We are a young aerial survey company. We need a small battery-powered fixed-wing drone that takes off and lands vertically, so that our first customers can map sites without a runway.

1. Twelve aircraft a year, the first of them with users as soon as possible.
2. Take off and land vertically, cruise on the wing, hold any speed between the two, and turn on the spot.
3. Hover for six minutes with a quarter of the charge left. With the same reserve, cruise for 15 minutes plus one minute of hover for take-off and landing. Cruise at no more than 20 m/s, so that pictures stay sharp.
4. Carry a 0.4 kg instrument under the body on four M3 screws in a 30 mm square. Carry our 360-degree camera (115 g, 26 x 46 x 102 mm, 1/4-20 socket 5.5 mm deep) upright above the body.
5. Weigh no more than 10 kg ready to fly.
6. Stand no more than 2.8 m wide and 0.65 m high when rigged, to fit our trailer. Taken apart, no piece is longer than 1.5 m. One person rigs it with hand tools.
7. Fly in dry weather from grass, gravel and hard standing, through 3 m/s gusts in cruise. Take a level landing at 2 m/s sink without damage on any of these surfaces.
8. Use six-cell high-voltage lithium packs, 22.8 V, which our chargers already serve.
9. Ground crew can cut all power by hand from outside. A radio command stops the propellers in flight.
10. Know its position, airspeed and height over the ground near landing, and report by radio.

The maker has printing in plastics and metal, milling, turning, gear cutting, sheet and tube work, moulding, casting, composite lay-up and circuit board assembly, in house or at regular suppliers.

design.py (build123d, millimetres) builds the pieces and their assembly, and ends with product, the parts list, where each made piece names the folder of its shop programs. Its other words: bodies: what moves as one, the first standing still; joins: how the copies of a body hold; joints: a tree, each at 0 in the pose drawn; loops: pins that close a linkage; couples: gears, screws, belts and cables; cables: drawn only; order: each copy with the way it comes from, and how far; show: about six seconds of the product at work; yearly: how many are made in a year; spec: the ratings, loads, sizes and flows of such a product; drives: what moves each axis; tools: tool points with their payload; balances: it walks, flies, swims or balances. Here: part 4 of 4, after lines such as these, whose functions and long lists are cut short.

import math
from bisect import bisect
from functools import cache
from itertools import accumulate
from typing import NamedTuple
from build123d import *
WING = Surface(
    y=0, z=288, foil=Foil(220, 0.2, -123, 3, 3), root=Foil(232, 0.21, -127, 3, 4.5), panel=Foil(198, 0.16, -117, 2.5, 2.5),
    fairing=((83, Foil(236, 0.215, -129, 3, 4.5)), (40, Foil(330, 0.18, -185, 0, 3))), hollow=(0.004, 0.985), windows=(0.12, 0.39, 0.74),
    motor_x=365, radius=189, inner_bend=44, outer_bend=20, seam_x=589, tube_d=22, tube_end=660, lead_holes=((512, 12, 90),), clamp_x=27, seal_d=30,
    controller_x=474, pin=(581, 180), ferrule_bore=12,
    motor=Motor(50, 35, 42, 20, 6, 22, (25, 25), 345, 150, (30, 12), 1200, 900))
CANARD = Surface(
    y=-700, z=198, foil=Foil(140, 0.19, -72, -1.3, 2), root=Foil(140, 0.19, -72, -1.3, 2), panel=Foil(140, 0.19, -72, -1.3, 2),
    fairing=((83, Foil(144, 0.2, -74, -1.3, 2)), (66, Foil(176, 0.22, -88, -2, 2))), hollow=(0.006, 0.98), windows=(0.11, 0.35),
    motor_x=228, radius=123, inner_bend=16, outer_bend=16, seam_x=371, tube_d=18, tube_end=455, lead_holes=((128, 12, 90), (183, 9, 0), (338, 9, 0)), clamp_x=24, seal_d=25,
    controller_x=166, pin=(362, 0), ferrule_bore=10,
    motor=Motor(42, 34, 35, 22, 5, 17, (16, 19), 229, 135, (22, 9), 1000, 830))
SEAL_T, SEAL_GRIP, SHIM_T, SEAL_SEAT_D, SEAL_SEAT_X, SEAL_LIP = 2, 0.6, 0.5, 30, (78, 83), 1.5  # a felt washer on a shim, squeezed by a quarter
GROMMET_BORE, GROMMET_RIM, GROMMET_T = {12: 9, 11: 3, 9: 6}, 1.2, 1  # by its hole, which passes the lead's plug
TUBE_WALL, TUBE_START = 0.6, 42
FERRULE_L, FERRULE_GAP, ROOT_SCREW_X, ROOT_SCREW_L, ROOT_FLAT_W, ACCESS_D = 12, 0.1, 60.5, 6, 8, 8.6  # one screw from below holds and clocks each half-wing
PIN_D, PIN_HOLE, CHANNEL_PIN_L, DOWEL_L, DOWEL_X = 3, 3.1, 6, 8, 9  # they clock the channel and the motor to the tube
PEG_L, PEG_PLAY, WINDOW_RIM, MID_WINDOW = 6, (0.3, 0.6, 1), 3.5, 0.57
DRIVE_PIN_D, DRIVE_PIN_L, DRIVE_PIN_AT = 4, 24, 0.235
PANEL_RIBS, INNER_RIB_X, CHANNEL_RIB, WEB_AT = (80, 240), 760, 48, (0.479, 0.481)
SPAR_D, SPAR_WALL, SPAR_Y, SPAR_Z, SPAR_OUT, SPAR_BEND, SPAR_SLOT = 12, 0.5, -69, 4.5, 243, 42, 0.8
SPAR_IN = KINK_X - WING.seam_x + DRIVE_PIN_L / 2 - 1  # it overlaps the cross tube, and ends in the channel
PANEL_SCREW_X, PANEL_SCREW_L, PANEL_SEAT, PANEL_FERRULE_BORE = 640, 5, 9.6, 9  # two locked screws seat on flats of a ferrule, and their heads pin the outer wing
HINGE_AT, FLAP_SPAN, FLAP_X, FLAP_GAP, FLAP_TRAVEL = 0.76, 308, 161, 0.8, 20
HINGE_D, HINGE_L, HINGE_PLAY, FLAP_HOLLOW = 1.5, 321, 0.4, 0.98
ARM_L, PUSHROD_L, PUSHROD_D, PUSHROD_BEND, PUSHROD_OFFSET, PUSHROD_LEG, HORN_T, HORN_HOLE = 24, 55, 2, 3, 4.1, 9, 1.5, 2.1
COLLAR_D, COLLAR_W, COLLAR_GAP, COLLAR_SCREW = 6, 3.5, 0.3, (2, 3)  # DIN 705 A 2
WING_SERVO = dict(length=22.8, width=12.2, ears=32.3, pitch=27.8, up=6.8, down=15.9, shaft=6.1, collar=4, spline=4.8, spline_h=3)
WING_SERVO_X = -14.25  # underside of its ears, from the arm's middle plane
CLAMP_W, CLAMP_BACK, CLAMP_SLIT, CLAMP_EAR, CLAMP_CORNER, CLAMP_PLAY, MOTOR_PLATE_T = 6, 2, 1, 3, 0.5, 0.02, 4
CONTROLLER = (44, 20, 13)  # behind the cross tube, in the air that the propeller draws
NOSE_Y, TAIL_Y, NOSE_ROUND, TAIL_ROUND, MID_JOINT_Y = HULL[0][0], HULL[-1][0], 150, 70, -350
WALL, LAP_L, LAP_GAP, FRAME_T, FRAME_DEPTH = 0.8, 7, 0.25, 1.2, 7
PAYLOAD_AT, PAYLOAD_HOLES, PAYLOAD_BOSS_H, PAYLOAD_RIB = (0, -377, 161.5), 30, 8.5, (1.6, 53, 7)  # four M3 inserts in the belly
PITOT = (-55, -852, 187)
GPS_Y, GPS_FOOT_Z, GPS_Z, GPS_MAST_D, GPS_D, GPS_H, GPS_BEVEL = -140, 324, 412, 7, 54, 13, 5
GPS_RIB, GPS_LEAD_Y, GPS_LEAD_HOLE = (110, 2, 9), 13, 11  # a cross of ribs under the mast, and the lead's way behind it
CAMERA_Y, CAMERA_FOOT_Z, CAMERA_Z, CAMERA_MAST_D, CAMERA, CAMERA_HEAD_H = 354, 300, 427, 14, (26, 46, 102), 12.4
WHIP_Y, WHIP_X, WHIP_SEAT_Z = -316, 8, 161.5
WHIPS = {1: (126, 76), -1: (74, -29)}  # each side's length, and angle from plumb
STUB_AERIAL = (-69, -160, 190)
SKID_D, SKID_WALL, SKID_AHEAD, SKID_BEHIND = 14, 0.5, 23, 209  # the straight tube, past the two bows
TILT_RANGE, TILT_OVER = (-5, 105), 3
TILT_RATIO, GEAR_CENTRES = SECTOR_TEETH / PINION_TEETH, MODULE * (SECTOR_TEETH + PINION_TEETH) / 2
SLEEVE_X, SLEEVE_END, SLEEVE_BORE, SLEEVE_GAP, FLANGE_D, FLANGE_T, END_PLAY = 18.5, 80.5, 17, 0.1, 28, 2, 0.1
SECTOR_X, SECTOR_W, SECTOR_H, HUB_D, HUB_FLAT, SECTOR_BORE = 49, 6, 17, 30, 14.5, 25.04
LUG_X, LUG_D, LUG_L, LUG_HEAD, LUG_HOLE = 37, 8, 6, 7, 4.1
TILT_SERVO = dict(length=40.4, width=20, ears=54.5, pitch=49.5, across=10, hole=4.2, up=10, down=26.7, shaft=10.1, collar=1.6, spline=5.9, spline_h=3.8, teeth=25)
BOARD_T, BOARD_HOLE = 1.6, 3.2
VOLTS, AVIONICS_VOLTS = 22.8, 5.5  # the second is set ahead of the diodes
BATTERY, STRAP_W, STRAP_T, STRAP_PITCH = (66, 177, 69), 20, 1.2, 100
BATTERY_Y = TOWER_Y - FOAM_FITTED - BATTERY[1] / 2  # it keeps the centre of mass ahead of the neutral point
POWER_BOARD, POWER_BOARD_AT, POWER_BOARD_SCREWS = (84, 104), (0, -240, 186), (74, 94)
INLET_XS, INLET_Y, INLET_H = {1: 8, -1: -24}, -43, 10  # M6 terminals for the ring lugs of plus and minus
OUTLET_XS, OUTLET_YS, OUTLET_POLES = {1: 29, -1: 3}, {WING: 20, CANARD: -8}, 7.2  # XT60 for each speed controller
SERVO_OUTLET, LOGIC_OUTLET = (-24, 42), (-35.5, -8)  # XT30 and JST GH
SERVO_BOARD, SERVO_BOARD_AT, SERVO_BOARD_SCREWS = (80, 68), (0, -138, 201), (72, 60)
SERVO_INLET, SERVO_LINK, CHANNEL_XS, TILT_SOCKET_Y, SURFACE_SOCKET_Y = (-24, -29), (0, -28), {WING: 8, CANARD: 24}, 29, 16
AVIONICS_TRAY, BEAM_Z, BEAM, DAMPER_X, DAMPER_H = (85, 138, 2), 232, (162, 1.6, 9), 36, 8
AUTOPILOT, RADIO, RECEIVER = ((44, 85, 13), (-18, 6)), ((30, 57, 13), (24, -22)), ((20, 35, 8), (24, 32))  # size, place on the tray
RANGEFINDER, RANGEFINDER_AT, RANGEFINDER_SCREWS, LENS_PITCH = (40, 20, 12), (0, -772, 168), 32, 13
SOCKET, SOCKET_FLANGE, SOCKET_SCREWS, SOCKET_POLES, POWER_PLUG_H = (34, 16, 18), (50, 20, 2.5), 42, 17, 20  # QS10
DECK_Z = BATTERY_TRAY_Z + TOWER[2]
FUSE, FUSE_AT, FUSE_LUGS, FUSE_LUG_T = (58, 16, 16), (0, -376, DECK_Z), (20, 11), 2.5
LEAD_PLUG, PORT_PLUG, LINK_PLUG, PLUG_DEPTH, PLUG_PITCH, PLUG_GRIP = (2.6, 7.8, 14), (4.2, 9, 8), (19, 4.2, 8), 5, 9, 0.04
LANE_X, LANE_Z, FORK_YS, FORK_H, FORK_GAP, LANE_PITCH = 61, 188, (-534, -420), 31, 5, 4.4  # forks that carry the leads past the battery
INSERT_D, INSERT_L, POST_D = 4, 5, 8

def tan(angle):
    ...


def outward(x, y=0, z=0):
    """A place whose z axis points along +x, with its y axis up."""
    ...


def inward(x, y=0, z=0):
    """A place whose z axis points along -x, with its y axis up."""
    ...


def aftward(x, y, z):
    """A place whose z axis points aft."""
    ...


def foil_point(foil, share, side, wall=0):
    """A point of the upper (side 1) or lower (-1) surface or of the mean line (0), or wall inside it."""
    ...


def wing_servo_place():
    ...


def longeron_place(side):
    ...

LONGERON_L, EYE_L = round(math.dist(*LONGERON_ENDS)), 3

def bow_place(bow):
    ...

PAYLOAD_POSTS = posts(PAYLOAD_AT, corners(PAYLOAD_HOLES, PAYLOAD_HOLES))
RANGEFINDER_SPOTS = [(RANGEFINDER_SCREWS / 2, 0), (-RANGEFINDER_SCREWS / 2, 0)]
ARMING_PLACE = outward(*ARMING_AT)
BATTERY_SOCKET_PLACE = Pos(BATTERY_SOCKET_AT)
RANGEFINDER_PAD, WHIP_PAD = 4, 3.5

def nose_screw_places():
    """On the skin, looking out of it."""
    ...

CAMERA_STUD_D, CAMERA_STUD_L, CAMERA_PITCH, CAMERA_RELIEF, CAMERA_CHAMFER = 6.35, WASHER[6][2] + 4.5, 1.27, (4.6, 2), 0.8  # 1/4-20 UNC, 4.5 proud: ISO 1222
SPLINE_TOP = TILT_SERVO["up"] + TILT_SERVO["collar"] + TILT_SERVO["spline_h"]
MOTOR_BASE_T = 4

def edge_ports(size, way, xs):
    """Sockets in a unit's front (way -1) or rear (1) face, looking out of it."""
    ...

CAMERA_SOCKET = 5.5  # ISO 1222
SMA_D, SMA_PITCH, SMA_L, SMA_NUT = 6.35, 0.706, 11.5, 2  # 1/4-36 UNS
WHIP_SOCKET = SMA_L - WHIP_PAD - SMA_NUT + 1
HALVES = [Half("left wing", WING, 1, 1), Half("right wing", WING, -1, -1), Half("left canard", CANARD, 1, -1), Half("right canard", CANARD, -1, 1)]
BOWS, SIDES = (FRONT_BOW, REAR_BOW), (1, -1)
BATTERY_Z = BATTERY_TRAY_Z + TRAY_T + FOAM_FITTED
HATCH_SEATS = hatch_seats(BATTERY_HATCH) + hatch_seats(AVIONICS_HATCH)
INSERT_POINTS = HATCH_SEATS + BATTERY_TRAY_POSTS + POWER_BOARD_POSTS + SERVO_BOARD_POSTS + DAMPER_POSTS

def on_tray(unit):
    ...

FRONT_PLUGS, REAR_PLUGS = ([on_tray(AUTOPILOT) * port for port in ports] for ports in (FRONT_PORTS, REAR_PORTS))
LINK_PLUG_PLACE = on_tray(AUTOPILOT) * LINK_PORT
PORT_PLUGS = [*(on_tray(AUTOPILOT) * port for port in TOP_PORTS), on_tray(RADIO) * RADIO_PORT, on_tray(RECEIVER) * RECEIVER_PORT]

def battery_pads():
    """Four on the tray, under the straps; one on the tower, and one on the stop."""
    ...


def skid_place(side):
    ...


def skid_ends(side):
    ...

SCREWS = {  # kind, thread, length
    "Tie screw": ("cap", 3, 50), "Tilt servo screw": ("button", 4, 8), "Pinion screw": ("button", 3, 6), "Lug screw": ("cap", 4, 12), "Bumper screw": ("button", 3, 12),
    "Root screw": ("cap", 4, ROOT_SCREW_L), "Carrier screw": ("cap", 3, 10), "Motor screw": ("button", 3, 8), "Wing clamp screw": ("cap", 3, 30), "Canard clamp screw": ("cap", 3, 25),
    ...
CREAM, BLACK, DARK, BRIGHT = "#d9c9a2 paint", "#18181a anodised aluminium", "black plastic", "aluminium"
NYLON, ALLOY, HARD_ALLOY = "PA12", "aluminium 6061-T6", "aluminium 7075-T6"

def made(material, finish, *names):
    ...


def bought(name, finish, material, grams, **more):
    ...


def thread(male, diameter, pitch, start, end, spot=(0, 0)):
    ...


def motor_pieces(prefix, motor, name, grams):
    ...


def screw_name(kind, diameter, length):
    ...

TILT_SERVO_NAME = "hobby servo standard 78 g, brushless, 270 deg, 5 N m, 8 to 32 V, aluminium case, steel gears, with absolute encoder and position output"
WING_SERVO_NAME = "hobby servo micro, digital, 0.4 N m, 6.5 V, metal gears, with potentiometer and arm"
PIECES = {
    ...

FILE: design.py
    **made(HARD_ALLOY, BRIGHT, "Wing sleeve", "Canard sleeve", "Wing ferrule", "Canard ferrule", "Panel ferrule", "Wing liner", "Canard liner", "Sector", "Front bow", "Rear bow", "Hard point"),
    **made(ALLOY, BLACK, "Brace end", "Wing tube clamp", "Canard tube clamp", "Wing motor plate", "Canard motor plate", "Control horn", "GPS mast", "Camera mast", "Camera head"),
    **made(ALLOY, BRIGHT, "Skid bush", "Longeron", "Panel spar", "Inner plate", "Outer plate", "Plate spacer", "Carrier tie"),
    **made("steel C45", "blackened steel", "Pinion"),
    **made("stainless steel 304", "steel", "Hinge wire", "Pushrod"),
    **made("felt", "dark grey felt", "Wing root seal", "Canard root seal"),
    **made("TPU", "black rubber", "Front brace", "Rear brace"),  # round polyurethane cord, 95 Shore A
    **made("foam", "black foam", "Battery pad"),
    **made("plywood", "plywood", "Avionics tray"),
    **made("FR4", "green plastic", "Power board", "Servo board"),
    **{name: {"bought": screw_name(*size)} for name, size in SCREWS.items()},
    **{name: {"bought": f"INSERT M3x{INSERT_L}"} for name in ("Insert", "Tray insert")},  # knurled, and drawn at its hole's size
    "Collar screw": {"bought": f"ISO4026 M{COLLAR_SCREW[0]}x{COLLAR_SCREW[1]}"}, "Camera washer": {"bought": "ISO7089 M6"},
    "Drive pin": {"bought": f"ISO2338 {DRIVE_PIN_D}x{DRIVE_PIN_L}"}, "Channel pin": {"bought": f"ISO2338 {PIN_D}x{CHANNEL_PIN_L}"}, "Motor dowel": {"bought": f"ISO2338 {PIN_D}x{DOWEL_L}"},
    "Skid pin": {"bought": f"ISO2338 {PIN_D}x{SKID_D}"},
    "Wing shaft washer": {"bought": "ISO7089 M6"}, "Wing shaft nut": {"bought": "ISO7040 M6"},
    "Canard shaft washer": {"bought": "ISO7089 M5"}, "Canard shaft nut": {"bought": "ISO7040 M5"},
    "Tilt bearing outer ring": {"bought": "BEARING 6805", "grams": 14}, "Tilt bearing inner ring": {"bought": "BEARING 6805", "grams": 7},
    "Circlip": bought("shaft circlip DIN 471 25 x 1.2, groove 23.9 x 1.3", "blackened spring steel", "spring steel", 1.8),
    "Stop lug": bought(f"aluminium round spacer M4 x {LUG_L}, plain, outside {LUG_D}", BRIGHT, "aluminium", 0.6),
    "Stop bumper": bought("rubber bumper 9 x 9 on a steel sleeve, bore 3.2", "black rubber", "rubber NBR", 0.9),
    "Tilt servo case": bought(TILT_SERVO_NAME, BLACK, "aluminium", 76.8),
    "Tilt servo output": bought(TILT_SERVO_NAME, "steel", "steel", 1.2, threads=[thread(False, 3, 0.5, SPLINE_TOP, SPLINE_TOP - 6)]),
    "Wing servo case": bought(WING_SERVO_NAME, DARK, "pa6, glass-filled", 12),
    "Wing servo arm": bought(WING_SERVO_NAME, DARK, "pom", 1),
    "Rod collar": bought("shaft collar DIN 705 A, 2 x 6 x 3.5, tapped M2", "blackened steel", "steel", 0.65, threads=[thread(False, COLLAR_SCREW[0], 0.4, COLLAR_D / 2, PUSHROD_D / 2)]),
    **{f"{name} root shim": bought(f"shim ring {surface.tube_d} x {surface.seal_d} x {SHIM_T}, stainless, DIN 988", "steel", "stainless steel 304", grams) for name, surface, grams in (("Wing", WING, 1.3), ("Canard", CANARD, 0.9))},
    **{f"{name} grommet": bought(f"split rubber grommet {hole} x {GROMMET_BORE[hole]}, for a {TUBE_WALL} mm wall", "black rubber", "rubber EPDM", grams)
       for name, hole, grams in (("Wing", WING.lead_holes[0][1], 0.4), ("Canard", CANARD.lead_holes[0][1], 0.4), ("Servo lead", CANARD.lead_holes[1][1], 0.25))},
    "Hatch grommet": bought(f"split rubber grommet {GPS_LEAD_HOLE} x {GROMMET_BORE[GPS_LEAD_HOLE]}, for a {WALL} mm wall", "black rubber", "rubber EPDM", 0.4),
    **{name: bought("cable tie 2.5 x 140, nylon, 80 N", DARK, "pa66", 0.4, flexible=True) for name in ("Wing controller tie", "Canard controller tie", "Servo lead tie")},
    "Lead plug": bought("keyed servo plug, three poles, 2.54 mm", DARK, "pa66 and brass", 0.3),
    "Servo link plug": bought("keyed plug JST GH, fourteen poles, 1.25 mm", "white plastic", "pa66 and brass", 0.3),
    "Port plug": bought("keyed plug JST GH, six poles, 1.25 mm", "white plastic", "pa66 and brass", 0.15),
    **motor_pieces("Wing", WING.motor, f"brushless outrunner motor 4220, 500 KV, {WING.motor.watts} W, shaft 6", 210),
    **motor_pieces("Canard", CANARD.motor, f"brushless outrunner motor 3522, 760 KV, {CANARD.motor.watts} W, shaft 5", 162),
    **{f"{h.name.capitalize()} propeller": bought(f"propeller {h.surface.motor.propeller} x {h.surface.motor.pitch} mm, six blades, carbon, {'CCW' if h.hand > 0 else 'CW'}",
                                                 "dark grey plastic", "carbon fibre", 53 if h.surface is WING else 17) for h in HALVES},
    "Battery": bought(f"high-voltage lithium-polymer battery 6S, {VOLTS} V 13 Ah, 25 C, with protection and thermistor", "#27408b plastic", "lithium polymer cells", 1630),
    "Battery strap": bought("hook-and-loop battery strap 20 x 330", "black fabric", "fabric", 5, flexible=True),
    "Power socket": bought("QS10 panel socket, 180 A", DARK, "pa66 and copper", 24),
    "Arming plug": bought("QS10-S anti-spark arming plug with wire loop, 180 A", "red plastic", "pa66 and copper", 30),
    "Battery plug": bought("QS10 battery plug, 180 A", DARK, "pa66 and copper", 22),
    "Main fuse": bought("screw-down holder with a MIDI fuse, 150 A, 32 V", DARK, "pa66 and copper", 26),
    "Speed controller": bought("brushless speed controller 60 A, 6S, sealed in a finned case, with input capacitors for 1 m of lead", BLACK, "aluminium and FR4", 30),
    "Damper": bought("rubber buffer mount 8 x 8 M3, stud and tapped hole", "black rubber", "rubber NR", 1.5,
                     threads=[thread(True, 3, 0.5, 0, -INSERT_L), thread(False, 3, 0.5, DAMPER_H, DAMPER_H - 4.8)]),
    "Flight controller": bought("flight controller 5 V with inertial sensors, barometer, 12 outputs and 6 inputs", "dark grey plastic", "ABS and FR4", 35),
    "Telemetry radio": bought("telemetry radio module 900 MHz, 5 V, two antenna ports", "aluminium", "aluminium and FR4", 15),
    "Receiver": bought("radio control receiver 2.4 GHz, 5 V", DARK, "ABS and FR4", 6),
    "Rangefinder": bought("laser rangefinder 5 V, 12 m, pulse output", DARK, "ABS", 7, threads=[thread(False, 3, 0.5, 0, 6, spot) for spot in RANGEFINDER_SPOTS]),
    "Pitot probe": bought("pitot probe with analogue airspeed sensor, 5 V", BLACK, "aluminium", 9),
    "Antenna jack": bought("SMA bulkhead jack on a coaxial lead", "brass", "brass", 3, threads=[thread(True, SMA_D, SMA_PITCH, 0, -SMA_L)]),
    "Antenna nut": bought("SMA panel nut 1/4-36", "brass", "brass", 0.4, threads=[thread(False, SMA_D, SMA_PITCH, 0, SMA_NUT)]),
    **{f"{name} whip antenna": bought(f"hinged whip antenna 900 MHz, SMA, {WHIPS[side][0]} mm", DARK, "TPE and brass", grams, threads=[thread(False, SMA_D, SMA_PITCH, 0, -WHIP_SOCKET)])
       for name, side, grams in (("Long", 1, 12), ("Short", -1, 8))},
    "Stub antenna": bought("stub antenna 2.4 GHz", DARK, "TPE and brass", 2),
    "GPS puck": bought("satellite positioning receiver with compass, 54 mm puck, 5 V", "#303038 plastic", "ABS and FR4", 26),
    "Camera": bought("360 degree action camera with its own cell, 1/4-20 socket", "#202024 plastic", "PC and glass", 115, threads=[thread(False, CAMERA_STUD_D, CAMERA_PITCH, 0, CAMERA_SOCKET)]),
}
PIECES["Camera head"]["threads"] = [thread(True, CAMERA_STUD_D, CAMERA_PITCH, CAMERA_HEAD_H + CAMERA_RELIEF[1], CAMERA_HEAD_H + CAMERA_STUD_L)]


def copies(name, count, group=0):
    """The names of the copies in one of several equal groups."""
    return [f"{name}-{group * count + k + 1}" for k in range(count)]


def way(place, x=0, y=0, z=1):
    """One of a place's directions."""
    return [round(v, 6) for v in (place * Pos(x, y, z)).position - place.position]


def spot(place, x=0, y=0, z=0):
    return [round(v, 3) for v in (place * Pos(x, y, z)).position]


def step(names, direction=(0, 0, 1), travel=40):
    return {"put": [names] if isinstance(names, str) else names, "from": list(direction), "travel": travel}


def first(*names):
    return {"put": list(names)}


def group(name, *steps):
    return {"group": name, "steps": list(steps)}


AFT, AHEAD, TOP, BELOW = (0, 1, 0), (0, -1, 0), (0, 0, 1), (0, 0, -1)
BODIES, JOINS, JOINTS, COUPLES, LOOPS, DRIVES, DRIVE_STEPS, WING_STEPS = {"fuselage": ["Centre shell-1"]}, [], [], [], [], [], [], []

for k, h in enumerate(HALVES):
    kind, hand, wing = "Wing" if h.surface is WING else "Canard", "Left" if h.side > 0 else "Right", h.surface is WING
    flap_name = f"{hand.lower()} {'aileron' if wing else 'elevator'}"
    out, inn, along = (h.side, 0, 0), (-h.side, 0, 0), way(h.panel, h.side, 0, 0)
    own = {name: f"{name}-{k + 1}" for name in PIECES}  # pieces that all four halves have
    paired = {name: f"{kind} {name}-{k % 2 + 1}" for name in ("sleeve", "ferrule", "root seal", "root shim", "grommet", "motor plate", "motor base", "motor stator", "motor bell", "shaft washer", "shaft nut")}
    tube = f"Wing tube-{k + 1}" if wing else f"{hand} canard tube-1"
    sleeve, surface_name, rotor = paired["sleeve"], f"{'Aileron' if wing else 'Elevator'}-{k % 2 + 1}", f"{h.name.capitalize()} propeller-1"
    clamps, clamp_bolts = copies(f"{kind} tube clamp", 2, k % 2), copies(f"{kind} clamp screw", 4, k % 2)
    outer_rings, inner_rings = copies("Tilt bearing outer ring", 2, k), copies("Tilt bearing inner ring", 2, k)
    collars, collar_screws = copies("Rod collar", 2, k), copies("Collar screw", 2, k)
    liners, ties = copies(f"{kind} liner", 2, k % 2), copies(f"{kind} controller tie", 2, k % 2)
    ferrules = [paired["ferrule"], *([own["Panel ferrule"]] if wing else [])]
    grommets = [paired["grommet"], *([] if wing else copies("Servo lead grommet", 2, k % 2))]
    if wing:
        shells = [f"{hand} {name}-1" for name in ("inner wing channel", "outer wing channel", "inner wing panel", "outer wing panel", "winglet")]
        root, horn, seam, panel, winglet = shells
        extras = [own["Panel spar"], *copies("Panel screw", 2, k)]
        JOINS += [[a, b, "glue"] for a, b in ((root, tube), (horn, tube), (root, horn), (seam, panel), (panel, winglet), (own["Panel spar"], seam), (own["Panel spar"], panel))]
    else:
        root = horn = f"Canard channel-{k % 2 + 1}"
        seam = panel = f"{hand} canard panel-1"
        shells, extras = [root, panel], [f"Drive pin-{k % 2 + 1}", f"Servo lead tie-{k % 2 + 1}"]
        JOINS += [[root, tube, "glue"], [panel, tube, "glue"], [extras[0], root, "glue"], [extras[1], tube, "tie"]]
    JOINS += [[paired["root shim"], root, "glue"], [paired["root seal"], paired["root shim"], "glue"], [own["Channel pin"], horn, "glue"], [own["Hinge wire"], panel, "glue"], [own["Control horn"], surface_name, "glue"],
              *[[name, tube, "glue"] for name in ferrules + liners], *[[tie, held, "tie"] for tie in ties for held in (tube, own["Speed controller"])], [own["Motor dowel"], paired["motor plate"], "press"],
              [own["Circlip"], sleeve, "snap"], *[[clamp, tube, "clamp"] for clamp in clamps], *[[name, tube, "snap"] for name in grommets],
              *[[ring_name, sleeve, "press"] for ring_name in inner_rings], [outer_rings[0], own["Inner plate"], "press"], [outer_rings[1], own["Outer plate"], "press"]]
    BODIES |= {
        h.name: [tube, sleeve, *shells, *extras, *ferrules, *liners, *ties, *grommets, *inner_rings, *clamps, *clamp_bolts, *[paired[name] for name in ("root seal", "root shim", "motor plate", "motor base", "motor stator")],
                 *[own[name] for name in ("Circlip", "Sector", "Stop lug", "Lug screw", "Root screw", "Channel pin", "Motor dowel", "Speed controller", "Hinge wire", "Servo hatch", "Wing servo case")],
                 *copies("Motor screw", 4, k), *copies("Servo hatch screw", 2, k), *copies("Wing servo screw", 2, k)],
        f"{h.name} pinion": [own["Pinion"], own["Tilt servo output"], own["Pinion screw"]],
        f"{h.name} rotor": [paired["motor bell"], rotor, paired["shaft washer"], paired["shaft nut"]],
        f"{flap_name} servo arm": [own["Wing servo arm"]],
        f"{flap_name} pushrod": [own["Pushrod"], *collars, *collar_screws],
        flap_name: [surface_name, own["Control horn"]]}
    hinge_axis, (arm_end, horn_end) = way(h.panel, 1, 0, 0), (spot(h.panel, *link) for link in h.links)
    JOINTS += [
        {"name": f"{h.name} tilt", "type": "hinge", "on": "fuselage", "moves": h.name, "at": spot(h.at(SECTOR_X)), "axis": [-1, 0, 0], "range": list(TILT_RANGE)},
        {"name": f"{h.name} pinion", "type": "hinge", "on": "fuselage", "moves": f"{h.name} pinion", "at": spot(h.servo, z=SPLINE_TOP), "axis": [-1, 0, 0]},
        {"name": f"{h.name} propeller", "type": "hinge", "on": h.name, "moves": f"{h.name} rotor", "at": spot(h.on_shaft()), "axis": [0, h.hand, 0]},
        {"name": f"{flap_name} servo", "type": "hinge", "on": h.name, "moves": f"{flap_name} servo arm", "at": spot(h.bay * wing_servo_place(), z=-WING_SERVO_X), "axis": hinge_axis, "range": [-FLAP_TRAVEL, FLAP_TRAVEL]},
        {"name": f"{flap_name} pushrod", "type": "hinge", "on": f"{flap_name} servo arm", "moves": f"{flap_name} pushrod", "at": arm_end, "axis": hinge_axis},
        {"name": flap_name, "type": "hinge", "on": h.name, "moves": flap_name, "at": spot(h.hinge), "axis": hinge_axis}]
    COUPLES += [{"follows": f"{h.name} pinion", "drive": f"{h.name} tilt", "ratio": -TILT_RATIO, "between": [own["Pinion"], own["Sector"]]}]
    LOOPS += [{"between": [f"{flap_name} pushrod", flap_name], "at": horn_end, "axis": hinge_axis}]
    DRIVES += [
        {"joint": f"{h.name} tilt", "by": [own["Tilt servo case"], own["Tilt servo output"]], "rated": 3.6, "peak": 10.4, "speed": 180},
        {"joint": f"{h.name} propeller", "by": [paired["motor stator"], paired["motor bell"]], "rated": 0.8 if wing else 0.46, "peak": 1.1 if wing else 0.6, "speed": 6 * (8400 if wing else 13000)},
        {"joint": f"{flap_name} servo", "by": [own["Wing servo case"], own["Wing servo arm"]], "rated": 0.13, "peak": 0.4, "speed": 400}]

    DRIVE_STEPS.append(group(
        f"{h.name} drive",
        first(own["Inner plate"]),
        step([outer_rings[0], inner_rings[0]], inn),
        step([own["Tilt servo case"], own["Tilt servo output"]], out, 50), step(copies("Tilt servo screw", 4, k), out),
        step(copies("Stop bumper", 2, k), out), step(copies("Bumper screw", 2, k), out),
        step(own["Pinion"], out), step(own["Pinion screw"], out),
        step(copies("Plate spacer", 4, k), out),
        group(f"{h.name} journal", first(own["Outer plate"]), step([outer_rings[1], inner_rings[1]], out), step(sleeve, out, 80),
              step(own["Sector"], inn, 50), step(own["Stop lug"], way(h.turned)), step(own["Lug screw"], way(h.turned))),
        step(f"@{h.name} journal", out, 80), step(own["Circlip"], inn)))

    under, back = way(h.bay, z=-1), [-v for v in along]
    panel_steps = [
        first(panel),
        group(flap_name, first(surface_name), step(own["Control horn"], way(h.panel, z=-1))), step(f"@{flap_name}", AFT, 80), step(own["Hinge wire"], back, HINGE_L + 10),
        group(f"{flap_name} servo", first(own["Servo hatch"]), {"put": [own["Wing servo case"], own["Wing servo arm"]], "from": way(h.bay), "travel": 40}, step(copies("Wing servo screw", 2, k), along)),
        step(f"@{flap_name} servo", under), step(copies("Servo hatch screw", 2, k), under),
        step(own["Pushrod"], along, 20), step(collars, back, 10), step(collar_screws, way(h.collars[0]), 10)]
    if wing:
        panel_steps += [step(winglet, along), group(f"{h.name} inner panel", first(seam), step(own["Panel spar"], out, SPAR_IN + 10)), step(f"@{h.name} inner panel", back, SPAR_OUT + 10)]
    WING_STEPS.append(group(
        h.name,
        *([first(tube), step(liners, out, 340), step(root, inn, 340), step(clamps, out, 360), step(horn, out, 320), step(ferrules[1], out, 50)] if wing else
          [first(root), step(clamps, TOP, 60), group(f"{h.name} tube", first(tube), step(liners, out, 270)), step(f"@{h.name} tube", inn, 420)]),
        step(ferrules[0], inn), step(own["Channel pin"], way(h.pin, z=-1), 15),
        step(paired["root shim"], inn, 60), step(paired["root seal"], inn, 60), *[step(name, way(place), 15) for name, place in zip(grommets, h.grommets)],
        step(own["Speed controller"], AFT), {"put": ties, "in_place": "tied"}, *([] if wing else [step(extras[0], out)]),
        group(f"{h.name} motor", first(paired["motor plate"]), step(own["Motor dowel"], AHEAD), step([paired[f"motor {name}"] for name in ("base", "stator", "bell")], AFT), step(copies("Motor screw", 4, k), AHEAD)),
        step(f"@{h.name} motor", AFT, 120), step(clamp_bolts, AHEAD, 60),
        step(rotor, AFT, 100), step(paired["shaft washer"], AFT), step(paired["shaft nut"], AFT),
        group(f"{h.name} panel", *panel_steps), step(f"@{h.name} panel", out, 100),
        *([step(extras[1], TOP), step(extras[2], BELOW)] if wing else [{"put": extras[1:], "in_place": "tied"}])))


def carrier(index):
    """Two tilt drives, tied together across the fuselage."""
    one_side, other = HALVES[2 * index].name, HALVES[2 * index + 1].name
    return group(("wing carrier", "canard carrier")[index], *DRIVE_STEPS[2 * index:2 * index + 2], first(f"@{one_side} drive"), step(copies("Carrier tie", 4, index), (-1, 0, 0)),
                 step(copies("Tie screw", 4, 2 * index), (1, 0, 0), 60), step(f"@{other} drive", (-1, 0, 0)), step(copies("Tie screw", 4, 2 * index + 1), (-1, 0, 0), 60))


def skid_group(k, side):
    saddles = copies("Skid saddle", 4, k)
    return group(f"skid {k + 1}", first(f"Skid-{k + 1}"), step(saddles[::2], (-side, 0, 0)), step(saddles[1::2], (side, 0, 0)), step(copies("Skid bush", 2, k), (side, 0, 0)),
                 *[step(f"Skid {tip}-{k + 1}", way(end, y=1, z=0), 25) for tip, end in zip(("nose", "heel"), skid_ends(side))], step(copies("Skid pin", 2, k), way(skid_place(side), side, z=0), 20))


def brace_group(k, name):
    return group(name.lower(), first(f"{name}-1"), *from_both_sides(copies("Brace end", 2, k), 20))


def from_both_sides(names, travel=40):
    """Copies that alternate left and right."""
    return [step(names[::2], (1, 0, 0), travel), step(names[1::2], (-1, 0, 0), travel)]


INSERTS, LEAD_PLUGS = copies("Insert", len(INSERT_POINTS + PAYLOAD_POSTS)), copies("Lead plug", len(FRONT_PLUGS + REAR_PLUGS))
BRACES, BATTERY_PADS = ("Front brace", "Rear brace"), copies("Battery pad", len(battery_pads()))
JOINS += [
    ["Fore shell-1", "Centre shell-1", "glue"], *[[longeron, shell, "glue"] for longeron in copies("Longeron", 2) for shell in ("Fore shell-1", "Centre shell-1")],
    *[[name, "Fore shell-1" if point[1] < MID_JOINT_Y else "Centre shell-1", "press"] for name, point in zip(INSERTS, INSERT_POINTS + PAYLOAD_POSTS)],  # melted in with a hot tip
    *[[f"Skid saddle-{k + 1}", held, "glue"] for k in range(8) for held in (f"Skid-{k // 4 + 1}", f"Skid bush-{k // 2 + 1}")],
    *[[name, f"Skid-{k + 1}", "glue"] for k in range(2) for name in (f"Skid nose-{k + 1}", f"Skid heel-{k + 1}", *copies("Skid pin", 2, k))],
    *[[end, f"{name}-1", "crimp"] for k, name in enumerate(BRACES) for end in copies("Brace end", 2, k)],
    *[[name, "Battery tray-1", "press"] for name in copies("Tray insert", 2)],  # melted in with a hot tip
    *[[name, "Battery tray-1", "glue"] for name in BATTERY_PADS[:-1]], [BATTERY_PADS[-1], "Battery stop-1", "glue"],
    ["Hard point-1", "Fore shell-1", "glue"], ["Hard point-2", "Centre shell-1", "glue"], ["Pitot probe-1", "Nose shell-1", "glue"], ["Stub antenna-1", "Centre shell-1", "glue"],
    ["GPS puck-1", "GPS seat-1", "glue"],  # foam tape, which peels off
    *[[name, "Avionics tray-1", "glue"] for name in ("Flight controller-1", "Telemetry radio-1", "Receiver-1")],  # foam tape
    ["GPS mast-1", "Avionics hatch-1", "glue"], ["GPS seat-1", "GPS mast-1", "glue"], ["Hatch grommet-1", "Avionics hatch-1", "snap"],
    ["Camera mast-1", "Tail shell-1", "glue"], ["Camera head-1", "Camera mast-1", "glue"],
    *[[strap, held, "tie"] for strap in copies("Battery strap", 2) for held in ("Battery-1", "Battery tray-1")],  # closed by hook and loop
    # Plugs hold by their contacts' springs and come out by hand
    *[[name, "Flight controller-1", "press"] for name in [*LEAD_PLUGS, *copies("Port plug", 4), "Servo link plug-1"]], ["Port plug-5", "Telemetry radio-1", "press"], ["Port plug-6", "Receiver-1", "press"],
    ["Arming plug-1", "Power socket-1", "press"], ["Battery plug-1", "Power socket-2", "press"]]

ORDER = [
    first("Fore shell-1"),
    step("Power socket-1", (1, 0, 0)), step(copies("Socket screw", 2), (1, 0, 0)),
    step("Centre shell-1", AFT), step(copies("Longeron", 2), way(longeron_place(1)), LONGERON_L + 60),
    step(INSERTS[:len(INSERT_POINTS)], TOP, 12), step(INSERTS[len(INSERT_POINTS):], BELOW, 12), step("Hard point-1", TOP, 160), step("Hard point-2", TOP, 180),
    carrier(0), step("@wing carrier", AFT, 70), carrier(1), step("@canard carrier", AHEAD, 70),
    group("tail", first("Tail shell-1"), step("Camera mast-1"), step("Camera head-1")), step("@tail", AFT, 70),
    group("nose", first("Nose shell-1"), step("Pitot probe-1", AHEAD, 50), {"put": ["Rangefinder-1"], "path": [[0, 0, 15], [0, 100, 0]]}, step(copies("Rangefinder screw", 2), BELOW)), step("@nose", AHEAD, 70),
    *from_both_sides(copies("Carrier screw", 8)), *[step(name, way(place)) for name, place in zip(copies("Nose screw", 4), nose_screw_places())],
    *[s for k, bow in enumerate(BOWS) for s in (step(("Front bow-1", "Rear bow-1")[k], way(bow_place(bow), z=-1)), step(copies("Bow screw", 2, k), way(bow_place(bow), z=-1)))],
    *[s for k, name in enumerate(BRACES) for s in (brace_group(k, name), step(f"@{name.lower()}", BELOW))],
    *[s for k, side in enumerate(SIDES) for s in (skid_group(k, side), step(f"@skid {k + 1}", (side, 0, 0)), step(copies("Skid screw", 2, k), (side, 0, 0)))],
    step(copies("Antenna jack", 2), TOP, 190), step(copies("Antenna nut", 2), BELOW), step("Long whip antenna-1", BELOW), step("Short whip antenna-1", BELOW), step("Stub antenna-1", (-1, 0, 0)),
    group("battery tray", first("Battery tray-1"), step("Power socket-2"), step(copies("Socket screw", 2, 1)), step("Main fuse-1"), step(copies("Fuse screw", 2)),
          step(copies("Tray insert", 2)), step("Battery stop-1"), step(copies("Battery stop screw", 2)), step(BATTERY_PADS[:-2]), step(BATTERY_PADS[-2], AHEAD, 10), step(BATTERY_PADS[-1], AFT, 10)),
    {"put": ["@battery tray"], "path": [[0, 0, 8], [0, -24, 0], [0, 0, 160]]}, step(copies("Battery tray screw", 4)),
    step("Servo board-1", TOP, 160), step(copies("Servo board screw", 4)),
    {"put": ["Power board-1"], "path": [[0, 0, 8], [0, 6, 0], [0, 0, 160]]}, step(copies("Power board screw", 4)),
    step(copies("Damper", 4)), step("Avionics tray-1", TOP, 120), step(copies("Damper screw", 4)), step(["Flight controller-1", "Telemetry radio-1", "Receiver-1"], TOP, 120),
    *[{"put": names, "path": [[0, way * 8, 0], [0, 0, 120]]} for names, way in ((LEAD_PLUGS[:len(FRONT_PLUGS)], -1), ([*LEAD_PLUGS[len(FRONT_PLUGS):], "Servo link plug-1"], 1))], step(copies("Port plug", 6), TOP, 120),
    *[s for h, steps in zip(HALVES, WING_STEPS) for s in (steps, step(f"@{h.name}", (h.side, 0, 0), 60))], step(copies("Root screw", 4), BELOW, 100),
    step("Belly cover-1", BELOW), step(copies("Belly cover screw", 4), BELOW),
    step("Battery-1", TOP, 170), {"put": copies("Battery strap", 2), "in_place": "tied"}, step("Battery plug-1", TOP, 100),
    group("avionics hatch", first("Avionics hatch-1"), step("GPS mast-1"), step("Hatch grommet-1"), step("GPS seat-1"), step("GPS puck-1")), step("@avionics hatch"), step("Battery hatch-1"), step(copies("Hatch screw", len(HATCH_SEATS))),
    step("Camera washer-1"), step("Camera-1"), step("Arming plug-1", (1, 0, 0))]



CABLE_BEND = 3.3  # in diameters
MAIN_D, SUPPLY_D, PHASE_D, RAIL_D = 6.5, 4.3, 3.4, 4  # 8, 12 and 14 AWG in silicone; two of 16 AWG
SIGNAL_D, TILT_LEAD_D, LOOM_D, LINK_D, COAX_D = 2.2, 2.6, 3, 4, 1.8  # three twisted cores; four of 24 AWG; three to six cores in a screen; fourteen; RG178
RED, BLACK_LEAD, GREY, PALE = "red rubber", "black rubber", "grey rubber", "#e4dcc4 rubber"


def cable(diameter, finish, *route):
    """Runs straight from corner to corner, and rounds each; a body's name in the route carries the corners after it."""
    body, corners = "fuselage", []
    for item in route:
        if isinstance(item, str):
            body = item
        else:
            corners.append((body, Vector(item)))
    runs = [(b - a).normalized() for (_, a), (_, b) in zip(corners, corners[1:])]
    through = [(*corners[0], runs[0])]
    for (body, corner), before, after in zip(corners[1:], runs, runs[1:]):
        tangent = max(CABLE_BEND * diameter * tan(before.get_angle(after) / 2), 1)
        through += [(body, corner - before * tangent, before), (body, corner + after * tangent, after)]
    through.append((*corners[-1], runs[-1]))
    return {"d": diameter, "finish": finish, "through": [[body, [round(v, 2) for v in point], [round(v, 4) for v in run]] for body, point, run in through]}


def leaving(place, start, length):
    """A lead's end on that place's axis, and its first corner."""
    return [spot(place, z=start), spot(place, z=start + length)]


def from_lead_plug(place, length):
    return leaving(place, LEAD_PLUG[2] - PLUG_DEPTH, length)


def from_port_plug(index, length=11):
    return leaving(PORT_PLUGS[index], PORT_PLUG[2] - PLUG_DEPTH, length)


def on_board(x, y, z=0):
    return spot(Pos(POWER_BOARD_AT), x, y, BOARD_T + z)


def on_servo_board(x, y, z=0):
    return spot(Pos(SERVO_BOARD_AT), x, y, BOARD_T + z)


def lane(side, level):
    """Forward beside the battery, through the forks."""
    z = LANE_Z + level * LANE_PITCH
    return [(side * LANE_X, FORK_YS[1] + 18, z), (side * LANE_X, FORK_YS[0] - 18, z)]


def servo_route(h, y, level):
    """From a socket of the servo board toward one half-wing."""
    x = h.side * CHANNEL_XS[h.surface]
    rise = [on_servo_board(x, y), on_servo_board(x, y, 24)]
    return rise if h.surface is WING else [*rise, on_servo_board(h.side * (34 + 6 * level), y, 24), (h.side * LANE_X, -196, LANE_Z + (level + 1.5) * LANE_PITCH), *lane(h.side, level)]

def half_cables(h):
    """The leads of one half-wing: they enter its sleeve from the gap between the two drives, and twist along the inside of its tube."""
    surface, side, wing = h.surface, h.side, h.surface is WING
    toward = -1 if wing else 1  # from the tilt axis toward the battery
    pitch, gap_x, hole_x, tube = PHASE_D + 0.1, 4.2, surface.lead_holes[0][0], surface.tube_d / 2
    inner_end, outer_end = (surface.controller_x + way * CONTROLLER[0] / 2 for way in (-1, 1))
    base_y, notch = tube + CLAMP_BACK + MOTOR_PLATE_T + MOTOR_BASE_T / 2, surface.motor.bell * 0.33

    def at(x, y=0, z=0):
        return spot(h.axis, side * x, y, z)

    def into_sleeve(y, z):
        x = gap_x + 2.6 * (y * toward > 0) - 2.6 * (y * toward < 0)
        ahead = [] if wing else [(side * LANE_X, -604, surface.z + z + 3 * abs(y))]
        return [*ahead, at(x, toward * (58 if wing else 40), z), at(x, y, z), at(SLEEVE_X + 4, y, z), h.name, at(ROOT_SCREW_X + FERRULE_L, y, z)]

    leads = []
    for k in (-1, 0, 1):
        if wing:  # in a loop over the tube, and down to the motor
            top = 28 + (1 - k) * pitch
            route = [at(inner_end, base_y, -k * pitch), at(inner_end - 9 - k, base_y, -k * pitch), at(inner_end - 26 - k, base_y, top), at(surface.motor_x + k * pitch, base_y, top), at(surface.motor_x + k * pitch, base_y, notch)]
        else:
            route = [at(outer_end, base_y, k * pitch), at(surface.motor_x - notch, base_y, k * pitch)]
        leads.append(cable(PHASE_D, (RED, RED, BLACK_LEAD)[k] if wing else BLACK_LEAD, h.name, *route))

    for level, (pole, finish) in enumerate(((-1, BLACK_LEAD), (1, RED))):
        x, y, z = OUTLET_XS[side] + pole * OUTLET_POLES / 2, OUTLET_YS[surface], pole * (SUPPLY_D / 2 + 0.05)
        if wing:  # over the tray's beam; out of the tube's back beyond the controller
            start = [on_board(x, y), on_board(x, y, 48), on_board(OUTLET_XS[side] / 2 + side * 4 + pole * 2.5, 100, 48)]
            end = [at(hole_x - 60, 0, z), at(hole_x - 30, -7.5, z), at(hole_x + 0.6, -7.5, z), at(hole_x + 0.6, 21.5, z), at(outer_end, 21.5, z)]
        else:  # under the beam, and beside the battery
            rise = level * LANE_PITCH
            start = [on_board(x, y), on_board(x, y, 38 + rise), on_board(side * 50, -36, 30 + rise), on_board(side * (LANE_X + 1), -110, 1 + rise), *lane(side, level)]
            end = [at(hole_x - 28, -5.6, z), at(hole_x - 2, -5.6, z), at(hole_x + 2.5, 19.5, z), at(inner_end, 19.5, z)]
        leads.append(cable(SUPPLY_D, finish, *start, *into_sleeve(0, z), *end))

    if wing:
        start, end = from_lead_plug(REAR_PLUGS[side > 0], 18), [at(hole_x - 2.8, 3), at(hole_x - 2.8, 18), at(outer_end, 18)]
    else:
        start = [*from_lead_plug(FRONT_PLUGS[2 + (side > 0)], 40), (side * (LANE_X + 2), -366, LANE_Z + 2 * LANE_PITCH), *lane(side, 2)]
        end = [at(hole_x - 2.8, 3), at(hole_x - 2.8, 18), at(hole_x + 9, 18, 6.5), at(inner_end, 18, 6.5)]
    leads.append(cable(SIGNAL_D, GREY, *start, *into_sleeve(3, 0), *end))

    servo = h.bay * wing_servo_place()
    window = foil_point(surface.panel, MID_WINDOW, 0)
    if wing:
        route = [at(200, -3, 6), at(hole_x + 20, -3, 6), at(PANEL_SCREW_X - 25, 0, 2), at(surface.tube_end + 10, 0, 2), at(INNER_RIB_X, window.Y, window.Z), spot(h.panel, 0, window.Y, window.Z),
                 spot(h.panel, side * (PANEL_RIBS[0] + 6), window.Y, window.Z)]
    else:  # out of the tube, and round the front of the motor's mount
        out_x, in_x = (hole[0] for hole in surface.lead_holes[1:])
        route = [at(90, -2, 6), at(140, -2, 6), at(out_x - 20, 0, -4), at(out_x, 0, -4), at(out_x, 0, 20), at(196, -17, 7), at(268, -17, 4), at(286, -11, 7.5), at(301, 0, 10.4),
                 at(316, 0, 10.4), at(in_x, 0, 20), at(in_x, 0, -4), at(in_x + 25), at(surface.tube_end + 8)]
    leads.append(cable(SIGNAL_D, PALE, *servo_route(h, SURFACE_SOCKET_Y, 3), *into_sleeve(-3, 0), *route, *leaving(servo * Pos(-7 if side > 0 else 3, 3, 0), -WING_SERVO["down"], -14)[::-1]))

    end, low = TILT_SERVO["shaft"], 5 - TILT_SERVO["down"]
    around = [spot(h.servo, x, -17.5, low) for x in (-44, end + 9)] if side > 0 else []  # the left-hand servos' leads leave away from the battery
    ahead = [] if wing else [(side * LANE_X, -600, 214)]
    leads.append(cable(TILT_LEAD_D, GREY, *servo_route(h, TILT_SOCKET_Y, 4), *ahead, *around, spot(h.servo, end + (9 if side > 0 else 30), 0, low), spot(h.servo, end, 0, low)))
    return leads


def fuselage_cables():
    battery_end, battery_top, poles, low = BATTERY_Y + BATTERY[1] / 2, BATTERY_Z + BATTERY[2], SOCKET_POLES / 2, on_board(0, 0, INLET_H)[2]
    plus_in, minus_in = ([on_board(INLET_XS[pole], INLET_Y - y, INLET_H) for y in (30, 0)] for pole in (1, -1))

    def socket(place, pole, length):
        return leaving(place * Pos(-pole * poles, 0, 0), -SOCKET[2], -length)

    def nose_lead(level, *route):
        return cable(LOOM_D, GREY, *from_lead_plug(FRONT_PLUGS[level], 26), (-LANE_X - 2, -366, LANE_Z + (5 + level) * LANE_PITCH), *lane(-1, 5 + level), *route)

    fuse, drop = Pos(FUSE_AT) * Pos(0, 0, FUSE[2] / 2), DECK_Z - SOCKET[2] - low
    fuse_in, armed = leaving(fuse * inward(0), FUSE[0] / 2, 23), socket(ARMING_PLACE, 1, 22)
    gps_plug, gps_y, stub = from_port_plug(3, 24), GPS_Y + GPS_LEAD_Y, leaving(outward(*STUB_AERIAL), 16, 8)
    link = on_servo_board(*SERVO_LINK)
    return [
        *[cable(MAIN_D, finish, (x, battery_end - 10, battery_top), (x, battery_end - 28, battery_top + 18), (x, battery_end - 28, DECK_Z + 59),
                *leaving(BATTERY_SOCKET_PLACE * Pos(x, 0, 0), SOCKET_FLANGE[2] + POWER_PLUG_H, 36.5)[::-1]) for finish, x in ((RED, -poles), (BLACK_LEAD, poles))],
        cable(MAIN_D, RED, *socket(BATTERY_SOCKET_PLACE, 1, drop), (*fuse_in[1][:2], low), *fuse_in[::-1]),
        cable(MAIN_D, RED, spot(fuse, FUSE[0] / 2), socket(ARMING_PLACE, -1, 0)[0]),
        cable(MAIN_D, RED, *armed, (*armed[1][:2], low), (armed[1][0], -358, low), *plus_in),
        cable(MAIN_D, BLACK_LEAD, *socket(BATTERY_SOCKET_PLACE, -1, drop), (poles, -358, low), *minus_in),
        cable(RAIL_D, RED, on_board(*SERVO_OUTLET), on_board(*SERVO_OUTLET, 32), on_servo_board(*SERVO_INLET, 17), on_servo_board(*SERVO_INLET)),
        cable(LINK_D, GREY, *leaving(LINK_PLUG_PLACE, LINK_PLUG[2] - PLUG_DEPTH, 24), on_servo_board(*SERVO_LINK, 16), link),
        cable(LOOM_D, RED, on_board(*LOGIC_OUTLET), on_board(*LOGIC_OUTLET, 24), on_board(-53, LOGIC_OUTLET[1], 42), on_board(-53, -22, 81.4), *from_port_plug(0)[::-1]),
        cable(LOOM_D, GREY, *from_port_plug(1), *from_port_plug(4)[::-1]),
        cable(LOOM_D, GREY, *from_port_plug(2), *from_port_plug(5, 16)[::-1]),
        cable(LOOM_D, BLACK_LEAD, *gps_plug, (-24, -285, 288), (20, -285, 292), (20, -200, 292), (0, gps_y, 292), (0, gps_y, GPS_Z)),  # slack to lift the hatch
        *[cable(COAX_D, BLACK_LEAD, *leaving(on_tray(RADIO) * edge_ports(RADIO[0], -1, [x])[0], 0, 22), (RADIO[1][0] + x, WHIP_Y + 3, 181 - side), (side * WHIP_X, WHIP_Y, 181 - side), (side * WHIP_X, WHIP_Y, WHIP_SEAT_Z + WHIP_PAD + 7))
          for side, x in ((1, 11), (-1, 6))],
        cable(COAX_D, BLACK_LEAD, *leaving(on_tray(RECEIVER) * edge_ports(RECEIVER[0], 1, [0])[0], 0, 24), (24, -166, 222), (stub[1][0], STUB_AERIAL[1], 222), *stub[::-1]),
        nose_lead(0, (-LANE_X - 3, -610, 200), (-51, -650, 175), (-51, -760, 175), *leaving(aftward(*PITOT), 34, 16)[::-1]),
        nose_lead(1, (-LANE_X - 3, -600, 208), (-44, -648, 173.5), (0, -670, 174), *leaving(Pos(RANGEFINDER_AT) * edge_ports(RANGEFINDER, 1, [0])[0], 0, 20)[::-1])]


# 22.8 V: the battery gives 89 A in hover, where the motors run at 74 and 79 % of their lasting torque. Full thrust is 1.46 times the weight and takes 152 A;
#   the motors reach it down to 19.8 V, where the flight controller's limit of 165 A leaves 1.38 times. The current runs through the battery's 180 A plug,
#   the 150 A fuse and the 180 A arming plug, which cuts everything, to the power board (8 AWG). The two sockets come with their leads soldered on;
#   ring lugs join them to the fuse and to the board's M6 terminals.
#   From the board's XT60 sockets, 12 AWG runs through each cross tube to a 60 A controller in the propeller's inflow, and from that three 14 AWG phases
#   to a 1,200 W wing motor (47 A at 37 N) or a 1,000 W canard motor (40 A at 26 N). Commutation is sensorless, braking electrical.
# 22.8 V, 15 A: the power board's fused XT30 socket feeds the servo board, where each servo has a branch of its own, so that a short takes no other:
#   a 3 A fuse and a four-core lead (supply, return, command, position) for each of the four tilt servos (2 A at stall), and a 1 A fuse, a
#   6.5 V regulator of 1 A and a three-core lead for each of the four aileron and elevator servos (0.9 A at stall).
# 5 V, 2 A: two 3 A converters on the power board are set to 5.5 V and joined by diodes, so that either alone gives 5.05 V at full load. They feed the
#   flight controller through the six-core lead that also carries the battery's voltage and current. It feeds and reads the pitot probe, the rangefinder,
#   the satellite receiver, the telemetry radio and the receiver, each by its own lead, commands each speed controller by a signal lead, and the servos
#   through the link to the servo board.
# Stop: the arming plug on the ground; in flight the receiver's kill command, which stops all four controllers.
# A half-wing's leads part inside the fuselage, at plugs that pass its sleeve: 4 mm bullets, plus male and minus female, and servo plugs. Each aileron
#   or elevator servo has a plug in its bay, and the aileron's lead another at the seam. Where the leads twist, in sleeve and ferrule, a braid keeps them
#   from chafing. The braid, these plugs and those in the two boards' sockets aren't drawn
CABLES = [*fuselage_cables(), *(lead for h in HALVES for lead in half_cables(h))]


def flight(seconds, turns, tilts, flaps=(0, 0, 0, 0)):
    surfaces = ("left aileron", "right aileron", "left elevator", "right elevator")
    return {"move": {**{f"{h.name} propeller": 360 * turns for h in HALVES}, **{f"{h.name} tilt": tilt for h, tilt in zip(HALVES, tilts)},
                     **{f"{name} servo": angle for name, angle in zip(surfaces, flaps)}}, "seconds": seconds, "steady": True}


product = {
    "name": "Channel-wing tilt-wing VTOL drone",
    "yearly": 12,
    "pieces": PIECES, "bodies": BODIES, "joins": JOINS, "joints": JOINTS, "couples": COUPLES, "loops": LOOPS, "drives": DRIVES, "cables": CABLES, "order": ORDER,
    "tools": [{"on": "Fore shell-1", "at": list(PAYLOAD_AT), "payload_kg": 0.4}],  # it is screwed to the four inserts in the belly
    "balances": True,
    "show": [flight(1.6, 2, (90, 90, 90, 90)),  # to hover
             flight(0.8, 4, (78, 102, 78, 102)), flight(0.8, 6, (90, 90, 90, 90)),  # a turn on the spot
             flight(1.8, 10, (0, 0, 0, 0)),  # transition
             flight(0.6, 11.5, (0, 0, 0, 0), (18, -18, -18, -18)), flight(0.8, 13.5, (0, 0, 0, 0), (-18, 18, 18, 18)), flight(0.6, 15, (0, 0, 0, 0))],  # roll and pitch in cruise
    "spec": {"grams": 8400,  # ready to fly, without the 0.4 kg instrument
             "watts": 2030, "run_hours": 0.1,  # in hover, at the 8.8 kg that this build weighs with leads, paint and payload, and with a quarter of the charge left
             "size": [2500, None, 545], "volts": VOLTS, "use": "aircraft, outdoor", "mates": [["Camera head-1", "1/4-20"], ["Fore shell-1", f"holes {PAYLOAD_HOLES}"]]},
}
